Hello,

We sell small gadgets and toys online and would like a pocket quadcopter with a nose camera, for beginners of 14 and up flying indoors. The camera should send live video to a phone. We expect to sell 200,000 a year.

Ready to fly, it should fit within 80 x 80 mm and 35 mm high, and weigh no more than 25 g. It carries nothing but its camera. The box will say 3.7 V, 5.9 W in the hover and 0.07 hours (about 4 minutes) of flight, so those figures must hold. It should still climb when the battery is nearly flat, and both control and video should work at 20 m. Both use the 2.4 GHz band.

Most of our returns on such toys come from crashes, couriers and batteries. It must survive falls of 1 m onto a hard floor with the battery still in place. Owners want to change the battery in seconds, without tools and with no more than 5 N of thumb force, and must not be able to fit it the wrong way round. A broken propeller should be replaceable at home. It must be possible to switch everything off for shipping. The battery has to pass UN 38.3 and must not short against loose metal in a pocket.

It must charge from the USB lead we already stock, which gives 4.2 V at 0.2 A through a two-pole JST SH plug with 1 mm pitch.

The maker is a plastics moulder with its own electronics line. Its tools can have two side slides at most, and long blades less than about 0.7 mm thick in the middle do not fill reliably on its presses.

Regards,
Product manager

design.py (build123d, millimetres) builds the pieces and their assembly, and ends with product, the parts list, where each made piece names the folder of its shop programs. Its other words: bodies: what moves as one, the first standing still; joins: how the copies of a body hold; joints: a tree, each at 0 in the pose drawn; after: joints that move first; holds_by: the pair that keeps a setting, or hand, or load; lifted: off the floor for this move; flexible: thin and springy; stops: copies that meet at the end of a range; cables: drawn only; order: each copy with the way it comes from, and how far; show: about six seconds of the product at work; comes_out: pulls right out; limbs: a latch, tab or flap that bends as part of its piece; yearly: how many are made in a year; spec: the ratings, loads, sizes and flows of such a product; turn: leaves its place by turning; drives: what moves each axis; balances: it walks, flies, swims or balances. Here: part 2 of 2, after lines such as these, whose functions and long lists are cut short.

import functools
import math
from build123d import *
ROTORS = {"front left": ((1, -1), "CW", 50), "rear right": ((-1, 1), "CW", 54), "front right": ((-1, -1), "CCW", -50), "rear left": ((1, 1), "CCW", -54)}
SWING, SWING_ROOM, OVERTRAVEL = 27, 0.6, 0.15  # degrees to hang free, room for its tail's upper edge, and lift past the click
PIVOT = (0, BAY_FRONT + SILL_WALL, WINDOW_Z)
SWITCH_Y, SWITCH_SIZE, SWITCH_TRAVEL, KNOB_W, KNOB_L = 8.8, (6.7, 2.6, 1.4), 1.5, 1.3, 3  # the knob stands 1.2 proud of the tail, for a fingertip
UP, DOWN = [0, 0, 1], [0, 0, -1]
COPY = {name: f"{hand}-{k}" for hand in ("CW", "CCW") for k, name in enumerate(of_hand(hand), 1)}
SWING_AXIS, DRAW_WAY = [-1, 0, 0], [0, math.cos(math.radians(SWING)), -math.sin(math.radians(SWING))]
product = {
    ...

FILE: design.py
    # Each motor goes down through its ring with its leads lying in the notch; they are then soldered from above, and the flat cable is plugged, with the canopy still off.
    "order": [
        {"put": ["Lower shell-1"]},
        {"group": "board", "steps": [
            {"put": ["Flight board-1"]},
            {"put": ["Power switch-1", "Switch knob-1"], "from": DOWN, "travel": 5},
            {"put": ["Battery contact-1", "Battery contact-2"], "from": DOWN, "travel": 5},
            {"put": ["Video board-1"], "from": UP, "travel": 5}]},
        {"put": ["@board"], "from": UP, "travel": 10},
        *[{"put": [f"Motor {copy}", f"Motor rotor {copy}"], "from": UP, "travel": 20} for copy in COPY.values()],
        {"put": ["Camera-1", "Lens-1"], "from": UP, "travel": 20},
        {"put": ["Canopy-1"], "from": UP, "travel": 20},
        {"put": [f"Screw-{k}" for k in range(1, 5)], "from": DOWN, "travel": 20},
        {"put": [f"Propeller {copy}" for copy in COPY.values()], "from": UP, "travel": 8},
        {"group": "guard", "steps": [
            {"put": ["Protection board-1"]},
            {"put": ["Charging socket-1"], "from": UP, "travel": 5}]},
        {"group": "pack", "steps": [
            {"put": ["Battery case-1"]},
            {"put": ["Cell-1"], "from": UP, "travel": 10},
            {"put": ["Insulator-1"], "from": UP, "travel": 5},
            {"put": ["@guard"], "from": UP, "travel": 5},
            {"put": ["Battery lid-1"], "from": UP, "travel": 5}]},
        {"put": ["@pack"], "turn": {"at": PIVOT, "axis": SWING_AXIS, "angle": SWING}, "from": DRAW_WAY, "travel": 30},
    ],
    "show": [
        {"move": {"power": SWITCH_TRAVEL}, "seconds": 0.5},
        {"light": True, "seconds": 0.5},
        {"move": {name: 720 for name in ROTORS}, "seconds": 2, "steady": True},
        {"move": {name: 3600 for name in ROTORS}, "seconds": 3, "steady": True},
    ],
    "spec": {"grams": 21, "volts": 3.7, "watts": 5.9, "run_hours": 0.07},
}
